Subject: A sand-making crusher for small quarries

Hello,

We sell and service quarry machines. Many of our customers can no longer get river sand and want to make their own from limestone and gravel. We'd like you to design a sand-making crusher for them, about 60 a year.

It takes lumps up to 150 mm and should give at least 20 t/h of sand, mostly under 5 mm. The owner should also be able to set it coarser, to about 15 mm, for bedding. Digger teeth and other iron up to 45 mm thick get into the feed. They must pass without breaking anything, and the machine must then carry on by itself.

The machine stands outdoors over a pit or a take-off belt, in rain and abrasive dust. Open or shut, it must stay within 3.6 m by 1.6 m and 1.85 m high, because the feed belt runs overhead. Site cranes limit us to 4 t without the main motor. Owners fit their own motor on the machine's base: 45 kW, four-pole, IEC frame 225M, feet 356 x 311 mm. There is 400 V three-phase supply.

One fitter must be able, without a crane, to reach and change the parts that wear fastest, and none of these may weigh more than 15 kg.

This is a middle-priced machine: cost matters, but so do stoppages. Our works does general machining, fabrication, heat treatment and painting. We buy castings, forgings, mouldings, springs, gears, rubber goods and catalogue parts from the usual suppliers.

Regards,
Purchasing and product manager

# The design

**From a 150 mm lump to sand**

The hard part is the reduction: 150 mm to 5 mm in one machine. I look at a pair of rolls first. With a friction of 0.3 they grip a lump only if (D + 5)/(D + 150) is at least 0.958, so D comes to about 3.3 m. That can't fit under 1.85 m. Impact has no such limit, so I choose a horizontal rotor that strikes the stone and throws it against plates until it is small enough to leave through a narrow gap.

I set the hammers' tip circle at 800 mm. Coupling the motor straight to the shaft would put about 0.8 m of motor beside the bearings and break the 1.6 m width. Belts let it stand behind, on the tail of the skid, with its shaft across the machine. A 315 mm pulley on the motor and a 450 mm one on the rotor give about 1,030 rpm, so the tips run at 0.4 x 107.9 = 43 m/s. Four SPC belts carry the 45 kW.

Stone comes down a 50° chute, with about 240 mm clear at its tightest place. A slit rubber curtain lets it in and stops stone that flies back. The hammers rise at the front, throw the stone over the top and against three 40 mm impact plates, and the sand drops through the open bottom.

**Keeping eighteen hammers on**

A solid steel rotor 800 mm across and 705 mm wide would weigh 2.8 t, most of my 4 t. I weld one up instead: four 40 mm discs of S355 on a drum, each with three broad arms, carrying six seat bars with three hammers each. The hammers span 705 mm of the 726 mm between the side liners, so little stone can fall past them.

A hammer weighs 10.4 kg, with its middle 296 mm from the axis. Its pull is 10.4 x 0.296 x 107.9² = 36 kN. I don't want a bolt to carry that, so a tongue on the hammer's back sits in a groove in the seat bar, and one M24 bolt only clamps. The bars press outward against claws on the discs, so their welds aren't the only thing holding them. A bar with its hammers and bolts pulls about 200 kN, or 100 kN for each arm.

High-chromium iron would wear longest, but it is brittle, and the tongue takes both pull and shock. I cast the hammers in 42CrMo4 and harden only the two striking blocks. At 1,080 a year plus spares, a pattern pays. Each hammer can be turned round and used again.

The shaft is plain 90 mm 42CrMo4. At 430 N m its shear is 3 MPa, and the belts' 8 kN, acting 185 mm outside the bearing, bends it at about 21 MPa. Locking assemblies in the drum, adapter sleeves in the bearings and a taper bush in the pulley all grip a plain bar, so it needs no shoulders. The spherical roller bearings stand outside the casing in plummer blocks, each between two greased labyrinth rings.

**Letting iron through**

A fixed plate with a breaking pin would protect the rotor, but every digger tooth would stop the plant. I hang the two lower impact plates on an apron that swings on pins and is pushed toward the rotor by two springs. Each is 11 mm wire at 43.6 N/mm, squeezed 52 mm as fitted, which gives 2.3 kN. Nuts on the two tension rods stop the apron short of the hammers and set the gap from 5 to 20 mm. A turn moves the rod 3.5 mm and the plate about 4.7 mm, because the plate hangs lower than the rod.

Iron swings the apron back 7°, until its ribs meet the back wall. The narrowest place is then 53 mm, whatever the nuts are set to. Two 25 mm ribs across the back wall carry the returning apron's blow into the side walls.

**Opening under a low belt**

To reach the hammers I split the casing upright through the shaft's axis. If the rear half swung up about the top of the joint, its back wall, 530 mm behind the joint, would end at 1,375 + 530 = 1,905 mm, over the limit even without the springs behind it. It would also hang above the fitter. So the rear half slides back on two rails. A 540 mm stroke brings its joint face 140 mm behind the tip circle, and the rod ends reach only 2,075 mm along a 2,700 mm skid.

One 63/35 cylinder does this. At 100 bar it pulls 2,155 mm² x 10 MPa = 21.5 kN, against the 5 kN I allow for dragging the casing. A 4.3 l/min pump takes about 16 s. Nine M20 bolts, not the oil, hold the joint in work, and two pins with tapered noses bring their holes into line. A screw run into a disc locks the rotor while hammers are off.

**Plate, and what wears**

At 60 a year a cast casing would need large patterns for few pours. I cut the casing and skid from S235 plate, mostly 12, 15 and 20 mm, fold where a bend saves a seam, and weld. Most of the chamber is lined with 25 mm wear plate of 450 HB, tapped M20 and bolted from outside so that no head meets the stone. The impact plates take harder blows, so they have through bolts with their heads sunk in pockets.

The cylinder, power unit, bearings, belts, pulley, locking assemblies and boots are catalogue parts. The springs are coiled to order.

**Building it**

The skid is welded first, and the lower casing, with its liners, is bolted on. The rotor is balanced on its shaft and lowered in with its bearings. The front casing, cover, remaining front liners and hopper follow. The rear casing is fitted out on its own, with apron, rods and springs, set on the rails and pinned to the cylinder. With the casing bolted shut, the guide pins are pushed through both flanges and only then welded, which takes out the scatter of the weldments. The power unit, the belt guard's back, the pulley, the guard's cover and the gap setting come last.

**Against the brief**

- *Feed of 150 mm:* met for size, with about 240 mm clear.
- *20 t/h, mostly under 5 mm:* to be tested. The gap closes to 5 mm, but flat pieces can pass it.
- *Coarser setting:* the gap opens to 20 mm; the grading is to be tested.
- *Iron of 45 mm:* met for room, with 53 mm at full swing, and the springs then push the apron back; the shock is to be tested. At the 20 mm setting the apron has only about 33 mm of travel left.
- *Space:* met, at 3,270 x 1,460 x 1,675 mm of the 3,600 x 1,600 x 1,850 mm allowed, and opening adds nothing.
- *Mass:* about 3,380 kg by adding up the pieces, under the 4,000 kg limit; to be weighed.
- *Motor:* met. The slots suit 356 x 311 mm feet and let the belts be tightened, but there are no jack screws, which the stand must still get. The owner must also fit the 315 mm motor pulley, which the machine doesn't include. Bare belts can take a hand, so a box of 2 mm sheet, on posts welded to the skid, closes round both pulleys and the belts. The owner slides the motor's shaft in through a slot in its back, and the motor's end shield then stands behind that slot. The cover is held by three bolts; at about 35 kg it takes two people to lift.
- *Fastest-wearing parts by one fitter:* met; these are the hammers, at 10.4 kg each against 15 kg, and with no crane. The impact plates weigh 55 kg and the roof over their nuts 60 kg, so those jobs need a hoist.
- *Dust and rain:* gaskets, flanges and labyrinths are in place; to be tested.
- *Supply:* met; the pump's motor and its starter are for 400 V three-phase.
- *Price:* not costed.

Some weak spots stay open. The hammers are hard only in a skin of about 5.5 mm and wear faster below it; how many hours a set lasts must be found by test. I estimate the rotor arms' fatigue life at 15,000 to 22,000 h, from the stone's momentum alone; hard stone will shorten it, so the bar welds must be looked at whenever hammers are changed. A broken arm would let a bar fly, so the arms must be checked for cracks then too, and the rotor body replaced at a set number of hours, to be worked out from strains measured with hard stone and iron. The lower front and the short leg of the front wall are unlined and need wear plates. The liner screws have 14.6 mm of thread, less than one diameter; the load that strips it has to be worked out. The inspection doors are screwed shut but have no safety switch, and spanner room at the cylinder's front pin is tight, so it must be checked against the spanner's size before release. The rotor runs on after switch-off, so both doors and the rear casing need switches, wired into the owner's motor starter, that cut the main motor. Until the rotor stands still the doors must stay locked and the pump off, since the cylinder's 21.5 kN could tear open a switch's lock on the casing. Still to be worked out are how long the rotor runs on, how its standstill is sensed, and where the switches and locks sit.

Two needs are missed. Neither is in the model that follows yet, and both hold up its release:

- the switches, the door locks and the pump's cut-out
- the rotor body's replacement age

design.py (build123d, millimetres) builds the pieces and their assembly, and ends with product, the parts list, where each made piece names the folder of its shop programs. Part 1 of 3:

FILE: design.py
"""Fine impact crusher (sand maker) whose rear casing is drawn open by a hydraulic cylinder."""
from itertools import count, cycle
from math import copysign, cos, radians, sin, tan

from build123d import *


def toward(point, *moves):
    """The point reached in side view by moves of (length, angle)."""
    return (point[0] + sum(n * cos(radians(a)) for n, a in moves), point[1] + sum(n * sin(radians(a)) for n, a in moves))


def swung(point, centre, angle):
    """The point in side view, swung anticlockwise about the centre."""
    return toward(centre, (point[0] - centre[0], angle), (point[1] - centre[1], angle + 90))


# Plate stock, clearance holes and washers
THIN, PLATE, FLANGE, HEAVY, LINER = 8, 12, 15, 20, 25
BEND_R = {THIN: 12, PLATE: 20}
M8_HOLE, M12_HOLE, M16_HOLE, M20_HOLE, M24_HOLE = 9, 13.5, 17.5, 22, 25
M12_WASHER, M20_WASHER = (21.1, 12.2, 2.5), (30.7, 21.4, 3.4)  # a DIN 127 lock washer and a DIN 25201 wedge-locking pair

# Skid
SKID_L, SKID_Y, DECK, BEAM_W = 2700, 600, 350, 140
BEAM_Y, BEAM_IN, WEB_H = SKID_Y - BEAM_W / 2, SKID_Y - BEAM_W, DECK - 2 * PLATE
WEB_IN, WEB_OUT = BEAM_Y - PLATE / 2, BEAM_Y + PLATE / 2
CROSS_X = (0, 1965, SKID_L - BEAM_W)
STIFFENER_X, HOOK_X, HOOK_Z, HOOK_H, CASING_HOOK_X = (295, 790), (180, 1510), 145, 150, 595
WINDOW_AT, WINDOW_SIZE = (542, 160), (120, 115)  # reached under the belt guard
POCKET_X = (420, 665)  # the closed pocket behind each window
ANCHOR_X, ANCHOR_Y, ANCHOR_D = (WINDOW_AT[0], 1350, 2450), 490, 26  # for M24 anchor bolts; the front ones are reached through the windows
RAIL_W, SEAT = 50, DECK + FLANGE

# Casing: half widths outside the walls, inside them, inside the liners, and over the flanges
HALF, LIP = 400, 60
INNER, CHAMBER, OUTER, BOLT_Y = HALF - PLATE, HALF - PLATE - LINER, HALF + LIP, HALF + LIP / 2 + 1
AXIS = AXIS_X, AXIS_Z = SEAT + 295, SEAT + 140
SHAFT_HOLE, DRUM_HOLE = 96, 186  # in walls and liners: a labyrinth round the drum's ends
FRONT_X, FOOT_END, PAD_END, WAIST_X = 126, 292, 867, (45, 495)
LEAN, LEAN_L, CHUTE, CHUTE_L = 80, 310, 130, 450
WALL_FOOT = (FRONT_X + PLATE, AXIS_Z)
KNEE = toward(WALL_FOOT, (LEAN_L, LEAN))
INLET, INLET_SLOPE, INLET_L, INLET_RIM = toward(KNEE, (CHUTE_L, CHUTE)), CHUTE - 90, 282, 80
THROAT = toward(INLET, (INLET_L, INLET_SLOPE))
TOP_Z, COVER_X, JOINT_Z = 1280, 180, (670, 1375)
THROAT_L = (THROAT[1] - TOP_Z) / sin(radians(CHUTE))
THROAT_BAR_X, LINER_TOP, LINER_SEAM = (160, 220), TOP_Z - FLANGE - 4, 935
ROOF, ROOF_SLOPE, ROOF_L, BACK_X = (AXIS_X + HEAVY, 1262), -31, 690, 1190
EAVE_Z = ROOF[1] + (BACK_X - ROOF[0]) * tan(radians(ROOF_SLOPE))
LAP_GAP, LAP_SEAL_H, LAP_SEAL_T = 8, 20, 12
SILL_Z, SILL_LAP, BULKHEAD_X = SEAT + 2, 27, BACK_X - PLATE - LAP_GAP  # the back wall laps behind the bulkhead
GUIDE_Z, GUIDE_D, GUIDE_TIP, GUIDE_NOSE, GUIDE_HEAD = 950, 21.6, 12, 24, (38, 8)
GUIDE_SEAT, GUIDE_HOLE, GUIDE_SLOT = 28, 23, 29  # a pin's hole in the joint flange; the near hole and the far slot in the rear flange
REAR_FOOT_X, REAR_FOOT_Y, STROKE = (870, 1205), 590, 540
SLIDER_L, SLIDER_W, SLIDER_TOE, SLIDE_PLAY, SLIDER_PITCH = 325, 55, 30, 2, 170
SLIDER_X, SLIDER_H, SLIDER_STEP = sum(REAR_FOOT_X) / 2, 42, FLANGE + PLATE + SLIDE_PLAY
GUSSET_L, GUSSET_W, SNIPE = 80, 55, 8
FRONT_GUSSET_Y, COVER_GUSSET_Y, JOINT_GUSSET_Z = (-390, -130, 130, 390), (-180, 180), (785, 1095)
SIDE_GUSSET_X, WAIST_GUSSET_X, TOP_GUSSET_X, REAR_GUSSET_X = 165, (220, 395), 340, (REAR_FOOT_X[0] + 22, BACK_X)
INLET_GUSSET_AT, ROOF_GUSSET_AT, REAR_GUSSET_H = (70, 215), (150, 340, 530), 235

# Hopper
HOPPER_SEAT = toward(INLET, (2 * PLATE, CHUTE))
HOPPER_X, HOPPER_TOP, HOPPER_SLOPE, RIM_W, RIM_T = (-520, 110), 1675, 139, 50, 5
FEED_STEP = LINER + 1  # the hopper's floor steps down on to the feed plate
FLOOR_FOOT = toward(HOPPER_SEAT, (FEED_STEP - THIN, INLET_SLOPE))
FLOOR_L = (HOPPER_X[0] - FLOOR_FOOT[0]) / cos(radians(HOPPER_SLOPE))
FLOOR_KNEE = toward(FLOOR_FOOT, (FLOOR_L, HOPPER_SLOPE))
HOPPER_HEEL = HOPPER_SEAT[1] + (HOPPER_X[1] - HOPPER_SEAT[0]) * tan(radians(INLET_SLOPE))

# Rotor
SHAFT_D, TIP_R, PITCH, ARMS, CORE_R, ARM_R, ARM_W, DISC_T = 90, 400, 118, 3, 168, 375, 300, 40
PER_BAR, DISC_Y = 3, [k * PITCH for k in (-2, -1, 1, 2)]  # two seat bars to a row, each on two discs that stand midway between its bolts
ARM_SET, ROOT_R, NOTCH_PLAY, NOTCH_RELIEF, CLAW_W, CLAW_SLOT = 10, 50, 0.5, 8, 45, DISC_T + 2
CLAW_SLOT_R, GROOVE_R = 5, 2  # root radii in the seat bars: beside each slot's flat floor, and under the hammers' tongues
HAMMER_Y = [(k + 0.5) * PITCH for k in range(-PER_BAR, PER_BAR)]
BAR_L, BAR_W, BAR_T, BAR_IN, GROOVE_W, GROOVE_H, GROOVE_EDGE = PER_BAR * PITCH - 2, 150, 70, 80, 60, 16, 1.5
HAMMER_L, HAMMER_W, HAMMER_T, HAMMER_WEB, BLOCK_L, TONGUE_H, DRAFT = 200, PITCH - 3, 70, 40, 60, 14, 2
HAMMER_R = TIP_R - 4 - HAMMER_L / 2
DRUM_D, DRUM_BORE, DRUM_L = 180, 125, 2 * (INNER - 4)
DISC_BORE, NOTCH_X = DRUM_D + 0.4, (HAMMER_R - BAR_IN - NOTCH_PLAY, HAMMER_R - BAR_IN + BAR_W - CLAW_W)
RING_D, RING_L, RING_SEAT, GRIP = 130, 44, 55, 0.04  # locking assemblies 90 x 130, and the interference that they and the taper bush are drawn up to
BALANCE_AT = (285, 120)
LOCK_R, LOCK_ANGLE, LOCK_PHASE, LOCK_HOLE, LOCK_L, LOCK_TURNS = 185, 120, 90, 26, 110, 14.8  # the lock holds a row of hammers upright
LOCK_AT, LOCK_DISC_Y, LOCK_LOBE = toward(AXIS, (LOCK_R, LOCK_ANGLE)), 335, 40
KEY_W, KEY_H, KEY_DEPTH, KEYWAY_TO, PULLEY_KEY_L = 25, 14, 9, 50.4, 90  # DIN 6885 for a 90 mm shaft

# Bearings: plummer blocks 524-620 to ISO 113, on four M16 bolts; the far one is the floating bearing
BLOCK_BASE, BLOCK_W, BLOCK_FOOT, BLOCK_R, BLOCK_BOLTS, SEAL_D, SEAL_L = 410, 120, 45, 145, (350, 70), 120, 185
ADAPTER_L, LABYRINTH_L, LABYRINTH_RIB, LABYRINTH_PLAY = 97, 40, (136, 6), (0.5, 2)  # a seal ring in each face of a block, with its radial and axial play
LABYRINTH_AT = (SEAL_L - LABYRINTH_L) / 2

# Pulley: four SPC grooves to ISO 4183, datum diameter 450; a 315 pulley on a four-pole motor turns it at 1030 rpm
PULLEY_D, PULLEY_W, GROOVES, V_PITCH, V_TOP, V_DEPTH, V_ANGLE = 459.6, 110.5, 4, 25.5, 22.3, 24, 38
RIM_BORE, HUB_D, PULLEY_WEB, WEB_HOLES, WEB_HOLE_D, WEB_HOLE_PCD = 360, 175, 24, 6, 56, 255
BUSH_D, BUSH_L, BUSH_TAPER = 127, 89, 4  # taper bush 3535
PULLEY_Y, CAP_D, CAP_T = -BEAM_Y - SEAL_L / 2 - 37, 165, 14
SHAFT_Y = (PULLEY_Y - PULLEY_W - 0.5, BEAM_Y + SEAL_L / 2 + 5)  # the end plate seats on the shaft, clear of the hub
PULLEY_KEY_Y = SHAFT_Y[0] + 55

# Apron and its springs
GAP, APRON_LOW, APRON_HIGH, APRON_Y, TILE_L, TILE_T, TILE_GAP, GIVE = 5, 112, 130, 357, 250, 40, 11, 7
HEAD_POCKET, HEAD_SUNK = (50, 31), 26  # in the impact plates, for the head of an M20 bolt
SET_TURNS, SET_SWING, WEAR_TRAVEL = 3.2, 2.3, 30  # the nuts' turns and the apron's swing that open the gap to 20; the rods' travel for 40 mm of wear
APRON_KNEE = toward(AXIS, (TIP_R + GAP + TILE_T + PLATE, APRON_LOW - 90), (200, APRON_LOW))
APRON_L = TILE_GAP + TILE_L
HEAD_AT, HEAD_L = APRON_L + 7, 210  # the fixed head plate goes on from the apron's upper leg to the roof
PIVOT_AT, LUG_L = (212, 50), 170  # up that leg, and behind it
PIVOT = toward(APRON_KNEE, (PIVOT_AT[0], APRON_HIGH), (PIVOT_AT[1], APRON_HIGH - 90))
ROD_PIN, ROD_Y, ROD_D, ROD_PITCH, ROD_THREAD, ROD_WINDOW = (1097, 750), 120, 30, 3.5, 100, 126
SPRING_D, SPRING_WIRE, SPRING_COILS, SPRING_L, SPRING_FREE = 88, 11, 7.5, 170, 222
SEAT_D, SEAT_T, SEAT_BORE, SPIGOT_D, SPIGOT_L = 92, 10, ROD_D + 0.4, 62, 12
SLEEVE_D, SLEEVE_WALL, SLEEVE_L = 38, 3.6, 40
BOOT_T, BOOT_RIM, BOOT_GRIP, BOOT_FOLDS = 1.5, (139, 4), 3, [(64, 2), (55, 46), (42, -10), (21, 38)]  # the rim is squeezed to the grip
SPRING_X = BACK_X + SLEEVE_L + SEAT_T
CAN_D, CAN_WALL, CAN_BOLTS, CAN_END, CAN_END_D, CAN_END_BORE = 139.7, 4, 182, SPRING_X + SPRING_L, 150, ROD_D + 6
CAN_L, DRAIN_D, DRAIN_AT = CAN_END - BACK_X - BOOT_GRIP, 12, 60
ROCKER, NUT_X, ROD_END = (56, 31, 17), CAN_END + LINER, CAN_END + 125  # the gap nut's ball seat, to DIN 6319 for M30
STOP_RIB_OFF, STOP_RIB_H = 88, 110
ROD_X, EYE_R, EYE_TAIL, FORK = ROD_PIN[0] + 45, 34, BACK_X - ROD_PIN[0], LINER + 2
PIN_HOLE, PIN_D, PIN_HEAD, PIN_L, CROSS_PIN_D, CROSS_PIN_L = 30, 29.4, (40, 6), 74, 8, 50
SPLIT_D, SPLIT_EYE, SPLIT_W, SPLIT_SPREAD = 7.4, 15, 6, 60  # an ISO 1234 split pin for that cross hole
PIN_GRIP = FORK + 2 * FLANGE
SHIM = (42, 30, 1.5)  # DIN 988, picked to suit the width of each welded fork
CROSS_PIN_AT = PIN_GRIP + SHIM[2] + 0.3 + CROSS_PIN_D / 2

# Doors
DOOR_AT, DOOR_SIZE, DOOR_GAP = (875, 862), (170, 165), 4
HATCH_OFF, HATCH_SIZE, GASKET_W, GASKET_T = 10, (90, 115), 130, 6
HATCH_AT = (DOOR_AT[0] + HATCH_OFF, DOOR_AT[1])
KNUCKLE_D, HINGE_PIN_D, HINGE_OFF, HANDLE_D, HANDLE_SPAN, HANDLE_H, HANDLE_R = 22, 12.5, 15, 12, 90, 42, 18
HINGE_X, LATCH_X = DOOR_AT[0] + DOOR_SIZE[0] / 2 + KNUCKLE_D / 2, DOOR_AT[0] - DOOR_SIZE[0] / 2 + 17
LINER_HATCH_AT, LINER_HATCH = (HATCH_AT[0] - 22, HATCH_AT[1]), (HATCH_SIZE[0] + 44, HATCH_SIZE[1])  # clears the door bolt
DOOR_SWING, DOOR_TURNS, JOINT_TURNS = 159, 21, 27
HINGE_PLAY, HINGE_PIN_OUT, KNUCKLE_BORE = (0.5, 2.5), 5, HINGE_PIN_D + 0.5  # the play under and over the knuckle takes the scatter of the welded lugs
HINGE_L, HINGE_FOOT = DOOR_SIZE[1] + sum(HINGE_PLAY) + 2 * PLATE, -DOOR_SIZE[1] / 2 - HINGE_PLAY[0] - PLATE
CLIP_D, CLIP_T, CLIP_MOUTH, CLIP_GROOVE, CLIP_EDGE = 20, 1.2, 8.4, (10, 1.25), 3  # a DIN 6799 clip at each end of a hinge pin
HINGE_PIN_L, HINGE_PIN_LEAD = HINGE_L + 2 * HINGE_PIN_OUT, 0.5
CLIP_Z = (CLIP_EDGE, HINGE_PIN_L - CLIP_EDGE - CLIP_GROOVE[1])

# One central cylinder, 63 / 35 with G3/8 ports, and its power unit
RAM_Z, RAM_X, BARREL_X, BARREL_D, BORE_D, RAM_D, GLAND_L, PISTON_L = 480, (1245, 2605), 1850, 76, 63, 35, 38, 42
RESERVE = 10  # stroke that is left when the casing is shut
RAM_PORT_X, RAM_PORT_H = (BARREL_X + 60, BARREL_X + 620), 60  # the rear port faces the valve, so that its hose passes under the main motor
HOSE_R, VALVE_PORT_X = 105, (-30, 0, 30)  # the hoses' bends, and the valve's ports for pressure, opening and closing
POST_X, POST_Y, POST_TOP, TANK_PLATE_H = (2040, 2570), 500, 1020, 330
TANK_AT, TANK_SIZE, TANK_EAR = (2290, 862), (450, 245, 160), 5
TANK_HOLES = [(0, 140), (-170, -140), (170, -140)]
SHELF_X, SHELF_Y, SHELF_Z, SHELF_LIP = (1970, 2615), 240, 515, 55
PUMP_AT, PUMP_H, PUMP_FOOT = (2480, 405), 80, 10
PUMP_HOLES = [(x, y) for x in (-50, 50) for y in (-62.5, 62.5)]  # IEC 80 feet
VALVE_AT, VALVE_SIZE, VALVE_HOLES = (2480, 290), (120, 50, 60), [(-45, 0), (45, 0)]
LEVER_AT = (VALVE_AT[0] + 78, VALVE_AT[1], SHELF_Z + 35)
STARTER_AT, STARTER_SIZE, STARTER_HOLES = (2080, 420), (140, 90, 80), [(-85, 0), (85, 0)]
CABLE_GLAND, STARTER_GLAND_X, EARTH_AT, TERMINAL_T, TERMINAL_L = (20, 14), (25, 52), (2170, 310), 1, 25

# Motor stand: slots for the feet of an IEC 225M motor, 356 x 311
STAND_X, STAND_Y, STAND_TOP, CHANNEL = (2047, 2685), (-435, -435 + 311), 590, (140, 58, 6)
MOTOR_FEET, SLOT_L, SLOT_W, SLOT_OFF = 356, 230, 19, 35  # the offset brings the motor's shaft into the pulley's plane
COIL_AT, COIL_R, COIL_H, BELT_W, BELT_H, BELTS = (2350, -215), 270, 43, 22, 18, 4

# Belt guard: a box that slopes with the belts, measured along them from the rotor's axis; its posts stand outside the near beam
GUARD_T, GUARD_SLOPE, GUARD_S, GUARD_H, GUARD_D, GUARD_DRAIN = 2, 10, (-275, 2020), 252, 188, 4
GUARD_BAR, GUARD_STAY_D, GUARD_TAP = (50, 30), 30, 30
GUARD_Y = SKID_Y + GUARD_BAR[1]
GUARD_FOOT_X, GUARD_FOOT_SCREW, GUARD_POST_X, GUARD_POST_H, GUARD_POST_SCREWS = 455, 250, (1300, 2050), 770, (650, 750)
GUARD_STAYS = [(GUARD_FOOT_X, 300), *((x, 700) for x in GUARD_POST_X)]  # the last two pass between the belts' runs
GUARD_SCREWS = [(GUARD_FOOT_X, GUARD_FOOT_SCREW), *((x, z) for x in GUARD_POST_X for z in GUARD_POST_SCREWS)]
MOTOR_SHAFT, MOTOR_SLOT = (2409, STAND_TOP + 225), (200, 76)  # the slot lets the belts be fitted and tightened

# Bolt patterns
ROW_Y = (-BOLT_Y, -260, 0, 260, BOLT_Y)
FOOT_ROW = [(35, y) for y in ROW_Y]
FOOT_SIDE = [(x, BEAM_Y + 35) for x in (35, 245)]
BLOCK_HOLES = [(AXIS_X + i * BLOCK_BOLTS[0] / 2, BEAM_Y + j * BLOCK_BOLTS[1] / 2) for i in (-1, 1) for j in (-1, 1)]
WAIST_HOLES = [(78, y) for y in ROW_Y] + [(305, -BOLT_Y), (305, BOLT_Y)]
INLET_HOLES = [(-48, k * BOLT_Y / 2) for k in range(-2, 3)] + [(s, y) for s in (INLET_L / 2, INLET_L + 48) for y in (-BOLT_Y, BOLT_Y)]
COVER_HOLES = [(x, BOLT_Y) for x in (245, 395, 545)]
ROOF_HOLES = [(s, BOLT_Y) for s in range(60, ROOF_L, 190)]
JOINT_SIDE = [(z, BOLT_Y) for z in (720, 875, 1030)]
JOINT_TOP = [(1335, y) for y in (-360, 0, 360)]
SLIDER_HOLES = [(SLIDER_X + i * SLIDER_PITCH / 2, BOLT_Y) for i in (-1, 1)]
UPPER_STUDS, FRONT_STUDS = [(113, 1150), (241, 995), (449, 1104), (577, 985)], [(340, 880), (444, 752), (590, 830), (345, 595)]
LOWER_STUDS = [(350, 425), (540, 425)]
REAR_STUDS = [(793, 985), (738, 818), (1046, 810), (830, 470), (1060, 470)]
FEED_STUDS = [(s, y) for s in (60, 330) for y in (-300, 300)]
TOP_STUDS = [(x, y) for x in (260, 520) for y in (-250, 250)]
TILE_STUDS = [(0, y) for y in (-300, 0, 300)]
TILE_AT = (-TILE_GAP - TILE_L / 2, TILE_GAP + TILE_L / 2, APRON_L + 10 + TILE_L / 2)  # the third is on the head plate
BACK_LINER_H, BACK_LINER_Z, BACK_STUDS = 225, (248, 480), [(z, y) for z in (-60, 60) for y in (-300, 300)]  # on bulkhead and back wall
CURTAIN_Z, CURTAIN_DROP, CURTAIN_STRIPS, CURTAIN_BAR, CURTAIN_HOLES = 1440, 430, 6, 50, [(0, y) for y in (-300, -100, 100, 300)]
FEED_OVERHANG = 125
ON_FLOOR, HANGING = (Align.CENTER, Align.CENTER, Align.MIN), (Align.CENTER, Align.CENTER, Align.MAX)


def mirrored(points):
    return [(x, i * y) for x, y in points for i in (-1, 1)]


def box(x0, y0, x1, y1):
    return [(x0, y0), (x1, y0), (x1, y1), (x0, y1)]


def plate(outline, thickness, holes=(), d=M16_HOLE, cuts=()):
    """A flat piece: its outline, round holes and cut-outs."""
    with BuildPart() as piece:
        with BuildSketch():
            with BuildLine():
                Polyline(outline, close=True)
            make_face()
            if holes:
                with Locations(*holes):
                    Circle(d / 2, mode=Mode.SUBTRACT)
            for cut in cuts:
                add(cut, mode=Mode.SUBTRACT)
        extrude(amount=thickness, dir=(0, 0, 1))
    return piece.part


def opening(at, size, r=10):
    with BuildSketch() as shape:
        with Locations(at):
            RectangleRounded(*size, r)
    return shape.sketch


def round_hole(at, d):
    with BuildSketch() as shape:
        with Locations(at):
            Circle(d / 2)
    return shape.sketch


def liner(outline, studs, thickness=LINER, cuts=()):
    """Wear plate, tapped M20 and bolted from behind, so that no head lies in the stone's way; it is changed when worn to the screws' tips."""
    return plate(outline, thickness, studs, 20, cuts)


def bent(legs, angle, t, width, holes=(), d=M20_HOLE):
    """A plate with one bend. The outer faces meet at the origin; holes are measured from there along them."""
    r, inside = BEND_R[t], (-t * tan(radians(angle / 2)), t)
    tip = toward((0, 0), (legs[1], angle))
    with BuildPart() as piece:
        with BuildSketch(Plane.XZ) as section:
            Polygon((-legs[0], 0), (0, 0), tip, toward(tip, (t, angle + 90)), inside, (-legs[0], t), align=None)
            fillet(section.vertices().sort_by_distance((0, 0))[0], r + t)
            fillet(section.vertices().sort_by_distance(inside)[0], r)
        extrude(amount=width / 2, both=True)
        for s, y in holes:
            with Locations(Rot(0, -angle * (s > 0), 0) * Pos(s, y, 0)):
                Cylinder(d / 2, t, align=ON_FLOOR, mode=Mode.SUBTRACT)
    return piece.part


def lug(r, height, base, thickness, d=PIN_HOLE):
    """An eye about the origin, on a foot at x = -height."""
    with BuildPart() as piece:
        with BuildSketch():
            with BuildLine():
                end = CenterArc((0, 0), r, -75, 150)
                Polyline(end @ 1, (-height, base / 2), (-height, -base / 2), end @ 0)
            make_face()
            Circle(d / 2, mode=Mode.SUBTRACT)
        extrude(amount=thickness)
    return piece.part


def tube(d, bore, length):
    with BuildPart() as piece:
        Cylinder(d / 2, length, align=ON_FLOOR)
        if bore:
            Hole(bore / 2)
    return piece.part


def sawn(section, length, start=(0, 0, 1), end=(0, 0, -1)):
    """A length of stock along z; start and end are the inward normals of its two cuts."""
    with BuildPart() as piece:
        with BuildSketch():
            Polygon(section, align=None)
        extrude(amount=length)
        split(bisect_by=Plane((0, 0, 0), z_dir=start))
        split(bisect_by=Plane((0, 0, length), z_dir=end))
    return piece.part


ANGLE_BAR = [(0, 0), (RIM_W, 0), (RIM_W, RIM_T), (RIM_T, RIM_T), (RIM_T, RIM_W), (0, RIM_W)]
CHANNEL_BAR = [(i * x, y) for i in (1, -1) for x, y in
               [(CHANNEL[0] / 2, 0), (CHANNEL[0] / 2, CHANNEL[1]), (CHANNEL[0] / 2 - CHANNEL[2], CHANNEL[1]), (CHANNEL[0] / 2 - CHANNEL[2], CHANNEL[2])][::i]]


# ---------- Skid ----------

def make_beam_web():
    return plate(box(PLATE, PLATE, SKID_L - PLATE, DECK - PLATE), PLATE, cuts=[opening(WINDOW_AT, WINDOW_SIZE, 6)])

def make_beam_top():
    return plate(box(0, BEAM_IN, SKID_L, SKID_Y), PLATE, FOOT_SIDE + BLOCK_HOLES)


def make_beam_bottom():
    return plate(box(0, BEAM_IN, SKID_L, SKID_Y), PLATE, [(x, ANCHOR_Y) for x in ANCHOR_X], ANCHOR_D)


def make_beam_end():
    return plate(box(0, BEAM_IN, WEB_H, SKID_Y), PLATE)


def make_stiffener():
    return plate(box(0, WEB_OUT, WEB_H, SKID_Y), PLATE)


def make_pocket_back():
    """Keeps hands and sand on their own sides of the window, through which a bearing bolt and an anchor are reached"""
    return plate(box(POCKET_X[0], 0, POCKET_X[1], DECK), PLATE)


def make_cross_web():
    return plate(box(0, -WEB_IN, WEB_H, WEB_IN), PLATE)


def make_spine():
    """Takes the cylinder's thrust from its lugs into two cross members"""
    return plate(box(CROSS_X[1] + (BEAM_W + PLATE) / 2, PLATE, CROSS_X[2] + (BEAM_W - PLATE) / 2, DECK - PLATE), PLATE)


def make_cross_flange(holes=()):
    return plate(box(0, -BEAM_IN, BEAM_W, BEAM_IN), PLATE, holes)


def make_front_cross_flange():
    return make_cross_flange(FOOT_ROW)


def back_holes(z):
    return [(z + up, y) for up, y in BACK_STUDS]

def make_bulkhead():
    """Closes the discharge under the back wall; the sliders fill its notches"""
    floor, toe, heel = SEAT - SLIDER_H - SLIDE_PLAY, BEAM_IN + SLIDER_TOE, BEAM_IN - SLIDER_W - 2 * SLIDE_PLAY
    half = [(PLATE, WEB_IN), (DECK - PLATE, WEB_IN), (DECK - PLATE, toe), (floor, toe), (floor, heel), (SEAT - 1, heel)]
    return plate([(z, -y) for z, y in half] + half[::-1], PLATE, back_holes(BACK_LINER_Z[0]), M20_HOLE)


def make_back_liner():
    """Takes the jet of sand from the gap"""
    return liner(box(-BACK_LINER_H / 2, -APRON_Y, BACK_LINER_H / 2, APRON_Y), BACK_STUDS)


def make_hook():
    with BuildPart() as piece:
        add(plate([(0, 0), (HOOK_H, 0), (HOOK_H, 65), (HOOK_H - 30, 90), (25, 90), (25, 50), (0, 50)], FLANGE))
        with BuildSketch():
            SlotCenterPoint((20, 48), (75, 48), 36)
        extrude(amount=FLANGE, mode=Mode.SUBTRACT)
    return piece.part


def make_rail():
    return sawn(box(-RAIL_W / 2, -FLANGE / 2, RAIL_W / 2, FLANGE / 2), CROSS_X[1] - REAR_FOOT_X[0])


def make_stand_leg():
    return sawn(CHANNEL_BAR, STAND_TOP - DECK, end=(0, -1, -1))


def make_stand_rail():
    length = STAND_X[1] - STAND_X[0]
    with BuildPart() as piece:
        add(sawn(CHANNEL_BAR, length, (0, -1, 1), (0, -1, -1)))
        with BuildSketch(Plane.XZ):
            with Locations(*[(SLOT_OFF, (length + i * MOTOR_FEET) / 2) for i in (-1, 1)]):
                SlotOverall(SLOT_L, SLOT_W, rotation=90)
        extrude(amount=-CHANNEL[2], mode=Mode.SUBTRACT)
    return piece.part


def make_cylinder_lug():
    return lug(36, RAM_Z - DECK, 88, FLANGE, M24_HOLE)


def make_tank_post():
    return sawn(ANGLE_BAR, POST_TOP - DECK)


def make_tank_plate():
    return plate(box(POST_X[0], POST_TOP - TANK_PLATE_H, POST_X[1], POST_TOP), THIN, [(TANK_AT[0] + x, TANK_AT[1] + z) for x, z in TANK_HOLES], M8_HOLE)


def make_shelf_leg():
    return sawn(ANGLE_BAR, SHELF_Z - THIN - DECK)


SHELF_HOLES = [(SHELF_Y - at[1] - y, sum(SHELF_X) / 2 - at[0] - x)
               for at, holes in ((PUMP_AT, PUMP_HOLES), (VALVE_AT, VALVE_HOLES), (STARTER_AT, STARTER_HOLES), (EARTH_AT, [(0, 0)])) for x, y in holes]
SHELF = dict(legs=(POST_Y - SHELF_Y, SHELF_LIP), angle=90, t=THIN, width=SHELF_X[1] - SHELF_X[0], holes=SHELF_HOLES, d=M8_HOLE)


def make_shelf():
    return bent(**SHELF)


def make_guard_post():
    return plate(box(-GUARD_BAR[0] / 2, 0, GUARD_BAR[0] / 2, GUARD_POST_H), GUARD_BAR[1], [(0, z) for z in GUARD_POST_SCREWS], 12)


def make_guard_foot():
    return plate(box(-GUARD_BAR[0] / 2, 0, GUARD_BAR[0] / 2, DECK), GUARD_BAR[1], [(0, GUARD_FOOT_SCREW)], 12)


def make_guard_stay():
    """Welded to its post; the guard's cover is bolted to its end"""
    length = GUARD_T + GUARD_D
    with BuildPart() as piece:
        Cylinder(GUARD_STAY_D / 2, length, align=ON_FLOOR)
        with Locations((0, 0, length)):
            Cylinder(12 / 2, GUARD_TAP, align=HANGING, mode=Mode.SUBTRACT)
    return piece.part


def guard_sheet(holes, cuts=()):
    half = GUARD_H + GUARD_T
    outline = [toward(AXIS, (s, GUARD_SLOPE), (t, GUARD_SLOPE + 90)) for s, t in box(GUARD_S[0], -half, GUARD_S[1], half)]
    return plate(outline, GUARD_T, holes, M12_HOLE, cuts)


def make_guard_back():
    """Goes on over the rotor's shaft before the pulley; the motor's shaft comes through the slot"""
    stays = [round_hole(p, GUARD_STAY_D + 16) for p in GUARD_STAYS]
    return guard_sheet(GUARD_SCREWS, [round_hole(AXIS, SHAFT_D + 16), opening(MOTOR_SHAFT, MOTOR_SLOT, 30), *stays])


def make_guard_front():
    return guard_sheet(GUARD_STAYS)


def make_guard_rim():
    """Stops short of the guard's back, so that rain drains out"""
    return plate(box(GUARD_S[0], GUARD_DRAIN, GUARD_S[1], GUARD_D), GUARD_T)


def make_guard_end():
    return plate(box(GUARD_DRAIN, -GUARD_H, GUARD_D, GUARD_H), GUARD_T)


# ---------- Lower casing ----------

def u_flange(x0, x1, y, x_in, y_in):
    return [(x0, -y), (x1, -y), (x1, -y_in), (x_in, -y_in), (x_in, y_in), (x1, y_in), (x1, y), (x0, y)]


def make_foot_flange():
    return plate(u_flange(0, FOOT_END, SKID_Y, FRONT_X + PLATE, INNER), FLANGE, FOOT_ROW + mirrored(FOOT_SIDE))


def make_bearing_pad():
    return plate(box(FOOT_END + 3, INNER, PAD_END, SKID_Y), FLANGE, BLOCK_HOLES)


def make_lower_side():
    return plate(box(FRONT_X, SEAT, *AXIS), PLATE, LOWER_STUDS, M20_HOLE, [round_hole(AXIS, SHAFT_HOLE)])


def make_lower_front():
    return plate(box(SEAT, -INNER, AXIS_Z, INNER), PLATE)


def make_waist_flange():
    return plate(u_flange(*WAIST_X, OUTER, FRONT_X, HALF), FLANGE, WAIST_HOLES)


def make_foot_gusset(base=FRONT_X - 4, top=WAIST_X[0] + 25):
    height = AXIS_Z - FLANGE - SEAT
    return plate([(0, 0), (height, 0), (height, top), (SNIPE, base), (0, base)], PLATE)


def make_side_gusset():
    return make_foot_gusset(SKID_Y - HALF - 10, LIP - 4)


def make_lower_liner():
    return liner(box(FRONT_X + PLATE + 4, SEAT + 2, AXIS_X - 2, AXIS_Z - 2), LOWER_STUDS, cuts=[round_hole(AXIS, DRUM_HOLE)])


# ---------- Front casing and hopper ----------

def make_front_side(lock=()):
    outer_knee = toward(KNEE, (PLATE / cos(radians((CHUTE - LEAN) / 2)), (CHUTE + LEAN) / 2 + 90))
    outline = [(FRONT_X, AXIS_Z), AXIS, (AXIS_X, TOP_Z), toward(THROAT, (-THROAT_L, CHUTE)), THROAT, toward(INLET, (-PLATE, INLET_SLOPE)), outer_knee]
    return plate(outline, PLATE, [*UPPER_STUDS, *FRONT_STUDS, *lock], M20_HOLE, [round_hole(AXIS, SHAFT_HOLE)])


FRONT_WALL = dict(legs=(LEAN_L, CHUTE_L), angle=CHUTE - LEAN, t=PLATE, width=2 * INNER, holes=FEED_STUDS)


def make_front_wall():
    return bent(**FRONT_WALL)


def make_throat_plate():
    return plate(box(0, -OUTER, THROAT_L, OUTER), PLATE)


def make_throat_bar():
    """Carries the cover's front edge and closes its joint"""
    return plate(box(THROAT_BAR_X[0], -INNER, THROAT_BAR_X[1], INNER), FLANGE)


def make_inlet_flange(sill=0):
    return plate(box(-INLET_RIM, -OUTER, INLET_L + INLET_RIM, OUTER), PLATE, INLET_HOLES, cuts=[opening(((INLET_L + sill) / 2, 0), (INLET_L - sill, 2 * INNER), 3)])


def make_top_flange():
    return plate(box(COVER_X, HALF, AXIS_X - HEAVY, OUTER), FLANGE, COVER_HOLES)


def make_joint_flange():
    return plate(box(JOINT_Z[0], HALF, TOP_Z, OUTER), HEAVY, JOINT_SIDE, M20_HOLE, [round_hole((GUIDE_Z, BOLT_Y), GUIDE_SEAT)])


def make_guide_pin():
    """Floats in the joint flange until its head is welded, with the casing bolted shut; its nose then brings the casing back to that place"""
    with BuildPart() as piece:
        Cylinder(GUIDE_HEAD[0] / 2, GUIDE_HEAD[1], align=HANGING)
        Cylinder(GUIDE_D / 2, 2 * HEAVY, align=ON_FLOOR)
        with Locations((0, 0, 2 * HEAVY)):
            Cone(GUIDE_D / 2, GUIDE_TIP / 2, GUIDE_NOSE, align=ON_FLOOR)
    return piece.part


def make_gusset(lean=0):
    return plate([(0, 0), (GUSSET_L, -lean), (GUSSET_L, SNIPE - lean), (SNIPE, GUSSET_W), (0, GUSSET_W)], PLATE)


def make_front_gusset():
    return make_gusset(GUSSET_L / tan(radians(LEAN)))


def make_cover():
    return plate(box(COVER_X, -OUTER, AXIS_X, OUTER), PLATE, mirrored(COVER_HOLES), cuts=[round_hole(p, M20_HOLE) for p in TOP_STUDS])


def make_cover_flange():
    return plate(box(TOP_Z + PLATE, -OUTER, JOINT_Z[1], OUTER), HEAVY, JOINT_TOP, M20_HOLE)


def on_chute(z):
    """The side liners' edge along the chute, at that height."""
    return toward(KNEE, (5, 0), ((z - KNEE[1]) / sin(radians(CHUTE)), CHUTE))


def make_upper_liner():
    """Draws straight back out of the opened casing"""
    corner = on_chute(INLET[1])
    top = toward(corner, ((LINER_TOP - corner[1]) / sin(radians(INLET_SLOPE)), INLET_SLOPE))
    return liner([on_chute(LINER_SEAM + 1), (AXIS_X - 2, LINER_SEAM + 1), (AXIS_X - 2, LINER_TOP), top, corner], UPPER_STUDS)


def make_front_liner(lock=()):
    """Once the upper liner is out, it lifts over the drum and follows it"""
    outline = [(FRONT_X + PLATE + 5, AXIS_Z + 2), (AXIS_X - 2, AXIS_Z + 2), (AXIS_X - 2, LINER_SEAM - 1), on_chute(LINER_SEAM - 1), on_chute(KNEE[1])]
    return liner(outline, FRONT_STUDS, cuts=[round_hole(AXIS, DRUM_HOLE), *(round_hole(p, LOCK_HOLE) for p in lock)])


def make_feed_plate():
    return liner(box(-FEED_OVERHANG, -APRON_Y, CHUTE_L - 2, APRON_Y), FEED_STUDS)


def make_top_liner():
    return liner(box(THROAT_BAR_X[1] + 3, -APRON_Y, AXIS_X - 2, APRON_Y), TOP_STUDS)


def make_hopper_flange():
    """Its sill covers the end of the feed plate"""
    return make_inlet_flange(FEED_STEP)


def make_hopper_side():
    return plate([FLOOR_FOOT, (HOPPER_X[1], HOPPER_HEEL), (HOPPER_X[1], HOPPER_TOP), (HOPPER_X[0], HOPPER_TOP), FLOOR_KNEE], THIN)


HOPPER_FLOOR = dict(legs=(HOPPER_TOP - FLOOR_KNEE[1], FLOOR_L), angle=HOPPER_SLOPE - 90, t=THIN, width=2 * (HALF - THIN))


def make_hopper_floor():
    return bent(**HOPPER_FLOOR)


def make_hopper_back():
    return plate(box(HOPPER_HEEL, THIN - HALF, HOPPER_TOP, HALF - THIN), THIN, [(CURTAIN_Z, y) for _, y in CURTAIN_HOLES])


def make_curtain():
    """Belting slit into strips: the feed pushes through, and stone that flies back is stopped"""
    with BuildSketch() as slits:
        with Locations((-CURTAIN_DROP, 0)), GridLocations(0, 2 * APRON_Y / CURTAIN_STRIPS, 1, CURTAIN_STRIPS - 1):
            SlotOverall(2 * (CURTAIN_DROP - 2 * CURTAIN_BAR), PLATE)
    return plate(box(-CURTAIN_DROP, -APRON_Y, CURTAIN_BAR / 2, APRON_Y), PLATE, CURTAIN_HOLES, cuts=[slits.sketch])


def make_curtain_bar():
    return plate(box(-CURTAIN_BAR / 2, -APRON_Y, CURTAIN_BAR / 2, APRON_Y), THIN, CURTAIN_HOLES)


def make_rim_side(length=HOPPER_X[1] - HOPPER_X[0]):
    return sawn(ANGLE_BAR, length + 2 * RIM_W, (-1, 0, 1), (-1, 0, -1))


def make_rim_end():
    return make_rim_side(2 * HALF)


# ---------- Rear casing ----------

def make_rear_side():
    outline = [(AXIS_X, SILL_Z), (BACK_X, SILL_Z), (BACK_X, EAVE_Z), ROOF, (AXIS_X, ROOF[1])]
    return plate(outline, PLATE, REAR_STUDS, M20_HOLE, [round_hole(AXIS, SHAFT_HOLE), opening(HATCH_AT, HATCH_SIZE), round_hole((LATCH_X, DOOR_AT[1]), 12)])


CAN_HOLES = mirrored([(ROD_PIN[1], ROD_Y + i * CAN_BOLTS / 2) for i in (-1, 1)])


def make_back_wall():
    cuts = [round_hole(p, ROD_WINDOW) for p in mirrored([(ROD_PIN[1], ROD_Y)])] + [round_hole(p, M20_HOLE) for p in back_holes(BACK_LINER_Z[1])]
    return plate(box(SILL_Z - SILL_LAP, -INNER, EAVE_Z, INNER), PLATE, CAN_HOLES, 12, cuts)


def make_lap_seal():
    """Sponge rubber on the back wall's foot: it closes the lap, so that only the joint flanges stop the casing"""
    return plate(box(0, -INNER, LAP_SEAL_H, INNER), LAP_SEAL_T)


def make_stop_rib():
    """One above and one below the spring cans: they take the blow of the returning apron into the side walls"""
    half = [(BACK_X, INNER), (BACK_X + LINER, INNER), (BACK_X + STOP_RIB_H, INNER - STOP_RIB_H)]
    return plate([(x, -y) for x, y in half] + half[::-1], LINER)


def make_back_rib():
    half = [(BACK_X, INNER), (BACK_X + 30, INNER), (RAM_X[0] + 40, 50)]
    return plate([(x, -y) for x, y in half] + half[::-1], FLANGE, [(RAM_X[0], 0)], M24_HOLE)


def make_rear_flange():
    with BuildSketch() as slot:
        with Locations((GUIDE_Z, BOLT_Y)):
            SlotOverall(GUIDE_SLOT, GUIDE_HOLE, rotation=90)
    guides = [round_hole((GUIDE_Z, -BOLT_Y), GUIDE_HOLE), slot.sketch]
    return plate(u_flange(JOINT_Z[1], JOINT_Z[0], OUTER, ROOF[1], HALF), HEAVY, mirrored(JOINT_SIDE) + JOINT_TOP, M20_HOLE, guides)


def make_roof_flange():
    return plate(box(10, HALF, ROOF_L, OUTER), FLANGE, ROOF_HOLES)


def make_roof():
    """Only a cover: it lifts off to reach the apron's pins and the impact plates' nuts."""
    return plate(box(0, -OUTER, ROOF_L, OUTER), PLATE, mirrored(ROOF_HOLES))


def make_head_plate():
    """Spans the side walls; it carries the first impact plate, and the apron hangs from its back"""
    return plate(box(HEAD_AT, -INNER, HEAD_AT + HEAD_L, INNER), LINER, [(TILE_AT[2], y) for _, y in TILE_STUDS], M20_HOLE)

def make_apron_lug():
    foot = PIVOT_AT[1] + PLATE - LINER
    with BuildPart() as piece:
        with BuildSketch():
            with BuildLine():
                eye = CenterArc((0, 0), EYE_R, 90, 180)
                Polyline(eye @ 1, (HEAD_AT - PIVOT_AT[0], -foot), (LUG_L, -foot), (LUG_L, FLANGE - foot), eye @ 0)
            make_face()
            Circle(PIN_HOLE / 2, mode=Mode.SUBTRACT)
        extrude(amount=LINER)
    return piece.part


def make_rear_foot():
    return plate(box(REAR_FOOT_X[0], HALF, REAR_FOOT_X[1], REAR_FOOT_Y), FLANGE, SLIDER_HOLES, M20_HOLE)


def make_rear_gusset():
    width = REAR_FOOT_Y - HALF - 5
    return plate([(0, 0), (REAR_GUSSET_H, 0), (REAR_GUSSET_H, SNIPE), (SNIPE, width), (0, width)], PLATE)


def make_slider():
    """Runs along the rail's inner side and hooks under the beam's flange"""
    with BuildPart() as piece:
        with BuildSketch(Plane.YZ):
            Polygon((-SLIDER_W, 0), (-SLIDER_W, -SLIDER_H), (SLIDER_TOE, -SLIDER_H), (SLIDER_TOE, -SLIDER_STEP), (0, -SLIDER_STEP), (0, 0), align=None)
        extrude(amount=SLIDER_L / 2, both=True)
        with Locations(*[(x - SLIDER_X, y - BEAM_IN + SLIDE_PLAY) for x, y in SLIDER_HOLES]):
            Hole(20 / 2)
    return piece.part


def make_rear_liner():
    corner = toward(APRON_KNEE, (HEAD_AT - PLATE, APRON_HIGH), (2 * PLATE, APRON_HIGH + 90))  # clears the head plate's weld
    outline = [(AXIS_X + 2, SILL_Z + 2), (BACK_X - PLATE - 4, SILL_Z + 2), (BACK_X - PLATE - 4, EAVE_Z + 4),
               (ROOF[0] + (corner[1] + 5 - ROOF[1]) / tan(radians(ROOF_SLOPE)), corner[1]), corner,
               toward(corner, ((AXIS_X + 2 - corner[0]) / cos(radians(APRON_HIGH)), APRON_HIGH))]
    return liner(outline, REAR_STUDS, cuts=[round_hole(AXIS, DRUM_HOLE), opening(LINER_HATCH_AT, LINER_HATCH)])


def make_door():
    w, h = DOOR_SIZE
    return plate(box(-w / 2, -h / 2, w / 2, h / 2), FLANGE, [(LATCH_X - DOOR_AT[0], 0)], M12_HOLE)


def make_door_gasket():
    """Sponge rubber, squeezed to the height of the door's boss"""
    w, h = GASKET_W, DOOR_SIZE[1]
    return plate(box(-w / 2, -h / 2, w / 2, h / 2), GASKET_T, cuts=[opening((0, 0), HATCH_SIZE)])


def make_door_boss():
    """Lets the door bolt clamp metal on metal"""
    return tube(KNUCKLE_D, KNUCKLE_BORE, DOOR_GAP)


def make_door_handle():
    with BuildPart() as piece:
        with BuildLine(Plane.YZ) as path:
            FilletPolyline((-HANDLE_SPAN / 2, 0), (-HANDLE_SPAN / 2, HANDLE_H), (HANDLE_SPAN / 2, HANDLE_H), (HANDLE_SPAN / 2, 0), radius=HANDLE_R)
        with BuildSketch():
            with Locations((0, -HANDLE_SPAN / 2)):
                Circle(HANDLE_D / 2)
        sweep(path=path.line)
    return piece.part


def make_knuckle():
    return tube(KNUCKLE_D, KNUCKLE_BORE, DOOR_SIZE[1])


def make_hinge_lug():
    return lug(15, HINGE_OFF, 36, PLATE, KNUCKLE_BORE)

def make_hinge_pin():
    """Clipped in, so that the door is hung after all welding and painting, with its gasket on."""
    with BuildPart() as piece:
        Cylinder(HINGE_PIN_D / 2, HINGE_PIN_L, align=ON_FLOOR)
        chamfer(piece.edges().filter_by(GeomType.CIRCLE), HINGE_PIN_LEAD)
        with Locations(*[(0, 0, z) for z in CLIP_Z]):
            add(tube(CLIP_D, *CLIP_GROOVE), mode=Mode.SUBTRACT)
    return piece.part


# ---------- Apron and springs ----------

APRON_PLATE = dict(legs=(APRON_L, APRON_L), angle=APRON_HIGH - APRON_LOW, t=PLATE, width=2 * APRON_Y, holes=[(s, y) for s in TILE_AT[:2] for _, y in TILE_STUDS])


def make_apron_plate():
    return bent(**APRON_PLATE)


def make_apron_rib():
    """Its heel meets the back wall when the apron has given all it can."""
    heel = [swung((BACK_X - PLATE, ROD_PIN[1] - STOP_RIB_OFF + up), PIVOT, -GIVE) for up in (0, 25)]
    head = [toward(PIVOT, (up, APRON_HIGH), (back, APRON_HIGH - 90)) for up, back in ((-20, EYE_R), (16, EYE_R), (EYE_R + 4, 12), (EYE_R + 4, -PIVOT_AT[1]))]
    return plate([toward(APRON_KNEE, (-TILE_L, APRON_LOW)), *heel, (ROD_PIN[0] + EYE_R + 2, ROD_PIN[1] + 40), *head, APRON_KNEE], FLANGE, [PIVOT, ROD_PIN], PIN_HOLE)


def make_impact_plate():
    """Bolted through: each head lies deep in a pocket that keeps it from turning."""
    with BuildPart() as piece:
        add(plate(box(-TILE_L / 2, -APRON_Y, TILE_L / 2, APRON_Y), TILE_T, TILE_STUDS, M20_HOLE))
        with BuildSketch(Plane.XY.offset(TILE_T)):
            with Locations(*TILE_STUDS):
                SlotOverall(*HEAD_POCKET)
        extrude(amount=-HEAD_SUNK, mode=Mode.SUBTRACT)
    return piece.part


def make_rod_eye():
    with BuildPart() as piece:
        add(lug(EYE_R, EYE_TAIL, SPIGOT_D, LINER))
        with Locations((ROD_PIN[0] - ROD_X, 0)):
            Box(EYE_TAIL, ROD_D + 0.4, LINER, align=(Align.MAX, Align.CENTER, Align.MIN), mode=Mode.SUBTRACT)
    return piece.part


def make_tension_rod():
    with BuildPart() as piece:
        Cylinder(ROD_D / 2, ROD_END - ROD_X, align=ON_FLOOR)
        chamfer(piece.edges().sort_by(Axis.Z)[-1], 2)
    return piece.part


def make_spring_seat(d=SEAT_D, t=SEAT_T, bore=SEAT_BORE):
    with BuildPart() as piece:
        Cylinder(SPIGOT_D / 2, SPIGOT_L, align=ON_FLOOR)
        chamfer(piece.edges().sort_by(Axis.Z)[-1], 2)
        Cylinder(d / 2, t, align=HANGING)
        Hole(bore / 2)
    return piece.part


def make_seat_sleeve():
    """Holds the spring seat off the rod's eye, which leaves the boot room to fold."""
    return tube(SLEEVE_D, SLEEVE_D - 2 * SLEEVE_WALL, SLEEVE_L)


def make_spring():
    return tube(SPRING_D, SPRING_D - 2 * SPRING_WIRE, SPRING_L)


def make_can_flange():
    with BuildPart() as piece:
        with BuildSketch():
            RectangleRounded(CAN_D + 20, CAN_BOLTS + 40, 40)
            Circle(CAN_D / 2 + 0.2, mode=Mode.SUBTRACT)
            with GridLocations(0, CAN_BOLTS, 1, 2):
                Circle(M12_HOLE / 2, mode=Mode.SUBTRACT)
        extrude(amount=PLATE)
    return piece.part


def make_spring_can():
    """Set back in its flange, so that its end grips the boot's rim; a hole in its floor vents and drains it."""
    with BuildPart() as piece:
        add(tube(CAN_D, CAN_D - 2 * CAN_WALL, CAN_L))
        with Locations(Location((CAN_D / 2, 0, DRAIN_AT), (0, 90, 0))):
            Hole(DRAIN_D / 2, 2 * CAN_WALL)
    return piece.part


def make_can_end():
    """The rod swivels in its bore as the apron swings."""
    return make_spring_seat(CAN_END_D, LINER, CAN_END_BORE)


def make_pin():
    with BuildPart() as piece:
        Cylinder(PIN_D / 2, PIN_L, align=ON_FLOOR)
        chamfer(piece.edges().sort_by(Axis.Z)[-1], 2)
        Cylinder(PIN_HEAD[0] / 2, PIN_HEAD[1], align=HANGING)
        with Locations(Location((0, 0, CROSS_PIN_AT), (90, 0, 0))):
            Hole(CROSS_PIN_D / 2)
    return piece.part


# ---------- Rotor and pulley ----------

CAP_THREAD, CAP_DRILL, CAP_DEPTH = 42, 17.5, 52


def make_shaft():
    with BuildPart() as piece:
        Cylinder(SHAFT_D / 2, SHAFT_Y[1] - SHAFT_Y[0], align=ON_FLOOR)
        with BuildSketch(Plane.YZ.offset(SHAFT_D / 2 - KEY_DEPTH)):
            with Locations((0, PULLEY_KEY_Y - SHAFT_Y[0])):
                SlotOverall(PULLEY_KEY_L, KEY_W, rotation=90)
        extrude(amount=KEY_H, mode=Mode.SUBTRACT)
        Cylinder(20 / 2, CAP_THREAD, align=ON_FLOOR, mode=Mode.SUBTRACT)
        Cylinder(CAP_DRILL / 2, CAP_DEPTH, align=ON_FLOOR, mode=Mode.SUBTRACT)
    return piece.part


def make_drum():
    """Shields the shaft, and is clamped to it by a locking assembly sunk in each end."""
    with BuildPart() as piece:
        add(tube(DRUM_D, DRUM_BORE, DRUM_L))
        with Locations(Location((0, 0, 0), (180, 0, 0)), (0, 0, DRUM_L)):
            Hole(RING_D / 2, RING_SEAT)
    return piece.part


def make_rotor_disc():
    """Three broad arms back the seat bars against the blows. Each is notched for its bar, with a claw that hooks over it and a hole for a balance weight behind it."""
    inner, claw = NOTCH_X
    arm = [(CORE_R, ARM_SET), (ARM_R, ARM_SET), (ARM_R, BAR_T + ARM_W)]
    with BuildSketch() as cuts:
        Polygon(box(inner, 0, claw, BAR_T), align=None)
        with Locations((inner + NOTCH_RELIEF, BAR_T), (claw - NOTCH_RELIEF, BAR_T)):
            Circle(NOTCH_RELIEF)
        with Locations(BALANCE_AT):
            Circle(M20_HOLE / 2)
    with BuildPart() as piece:
        with BuildSketch() as outline:
            Polygon([swung(p, (0, 0), 360 / ARMS * k) for k in range(ARMS) for p in arm], align=None)
            fillet(outline.vertices().sort_by_distance((0, 0))[:ARMS], ROOT_R)
            Circle(ARM_R, mode=Mode.INTERSECT)
            Circle(DISC_BORE / 2, mode=Mode.SUBTRACT)
            with PolarLocations(0, ARMS):
                add(cuts.sketch, mode=Mode.SUBTRACT)
        extrude(amount=DISC_T)
    return piece.part


def make_lock_disc():
    """Shields the labyrinth at each end of the drum, and has three holes for the lock screw; it stays clear of the bars and their nuts."""
    with BuildPart() as piece:
        with BuildSketch():
            RegularPolygon(LOCK_R, ARMS, rotation=LOCK_ANGLE - LOCK_PHASE)
            offset(amount=LOCK_LOBE)
            Circle(DISC_BORE / 2, mode=Mode.SUBTRACT)
            with PolarLocations(LOCK_R, ARMS, LOCK_ANGLE - LOCK_PHASE):
                Circle(LOCK_HOLE / 2, mode=Mode.SUBTRACT)
        extrude(amount=LINER)
    return piece.part


def make_seat_bar():
    """Takes the blow on its face, and the hammers' centrifugal pull in its groove; the discs' claws lie in two slots in its outer edge. Groove and slots have rounded roots."""
    with BuildPart() as piece:
        with Locations((0, BAR_W / 2 - BAR_IN)):
            Box(BAR_L, BAR_W, BAR_T, align=HANGING)
        Box(BAR_L, GROOVE_W, GROOVE_H, align=HANGING, mode=Mode.SUBTRACT)
        fillet(piece.edges().filter_by(Axis.X).group_by(Axis.Z)[1], GROOVE_R)
        chamfer([e for e in piece.edges().group_by(Axis.Z)[-1].filter_by(Axis.X) if abs(e.center().Y) < GROOVE_W], GROOVE_EDGE)
        with GridLocations(PITCH, 0, PER_BAR, 1):
            Hole(M24_HOLE / 2)
        with BuildSketch():
            with Locations((0, BAR_W - BAR_IN)), GridLocations(PITCH, 0, PER_BAR - 1, 1):
                RectangleRounded(CLAW_SLOT + 2 * CLAW_SLOT_R, 2 * CLAW_W, CLAW_SLOT_R)
        extrude(amount=-BAR_T, mode=Mode.SUBTRACT)
    return piece.part


def hammer_casting(stock=0):
    """A striking block at each end of a web, drafted from the back."""
    flare = stock * tan(radians(DRAFT))
    with BuildPart() as piece:
        with BuildSketch(Plane.XY.offset(stock)):
            RectangleRounded(HAMMER_L + 2 * flare, HAMMER_W + 2 * flare, 10 + flare)
        extrude(amount=-HAMMER_T - stock, taper=DRAFT)
        with BuildSketch(Plane.XZ) as recess:
            with Locations((0, -HAMMER_WEB - SPOT_FACE[1])):
                Trapezoid(HAMMER_L - 2 * BLOCK_L + 14, HAMMER_T - HAMMER_WEB + 10, 80, align=(Align.CENTER, Align.MAX))
            fillet(recess.vertices().group_by(Axis.Y)[-1], 10)
        extrude(amount=HAMMER_W, both=True, mode=Mode.SUBTRACT)
    return piece.part


TONGUE_W, TONGUE_L, TONGUE_ROOT, SPOT_FACE = GROOVE_W - 0.4, PITCH - CLAW_SLOT - 2, 1, (50, 2)  # the tongue lies between the discs' claws


def make_hammer():
    """Reversible, and weighed into matched rows. Only the striking blocks are hard; the web and the tongue, which takes the centrifugal pull, stay tough."""
    with BuildPart() as piece:
        add(hammer_casting())
        Box(TONGUE_W, TONGUE_L, TONGUE_H, align=ON_FLOOR)
        fillet(piece.faces().filter_by(Plane.XY).sort_by(Axis.Z)[-2].inner_wires()[0].edges(), TONGUE_ROOT)
        with Locations(Location((0, 0, -HAMMER_WEB - SPOT_FACE[1]), (180, 0, 0))):
            CounterBoreHole(M24_HOLE / 2, SPOT_FACE[0] / 2, SPOT_FACE[1])
        fillet(piece.faces().filter_by(Plane.XY).sort_by_distance((0, 0, -HAMMER_WEB))[0].outer_wire().edges(), TONGUE_ROOT)
    return piece.part


def make_end_plate():
    with BuildPart() as piece:
        add(tube(CAP_D, M20_HOLE, CAP_T))
        chamfer(piece.edges().group_by(Axis.Z)[-1].sort_by(SortBy.RADIUS)[-1], 2)
    return piece.part


# ---------- Bought parts ----------

HEXAGONS = {8: (13, 5.3, 6.8), 12: (18, 7.5, 10.8), 16: (24, 10, 14.8), 20: (30, 12.5, 18), 24: (36, 15, 21.5), 30: (46, 18.7, 25.6)}  # flats, head, nut


def hexagon(d, height):
    flats = HEXAGONS[d][0]
    with BuildPart() as piece:
        with BuildSketch():
            RegularPolygon(flats / 2, 6, major_radius=False)
        extrude(amount=height)
    return piece.part


def make_bolt(d, length):
    with BuildPart() as piece:
        add(hexagon(d, HEXAGONS[d][1]))
        Cylinder(d / 2, length, align=HANGING)
    return piece.part


def make_nut(d, locking=False):
    with BuildPart() as piece:
        add(hexagon(d, HEXAGONS[d][2]))
        if locking:
            Cylinder(0.7 * d, 1.2 * d, align=ON_FLOOR)
        Hole(d / 2)
    return piece.part


def make_gap_nut():
    """Its captive ball seat lies flat on the can however the rod leans; shown as one piece"""
    with BuildPart() as piece:
        add(make_nut(ROD_D))
        with Locations((0, 0, -ROCKER[2])):
            add(tube(*ROCKER))
    return piece.part
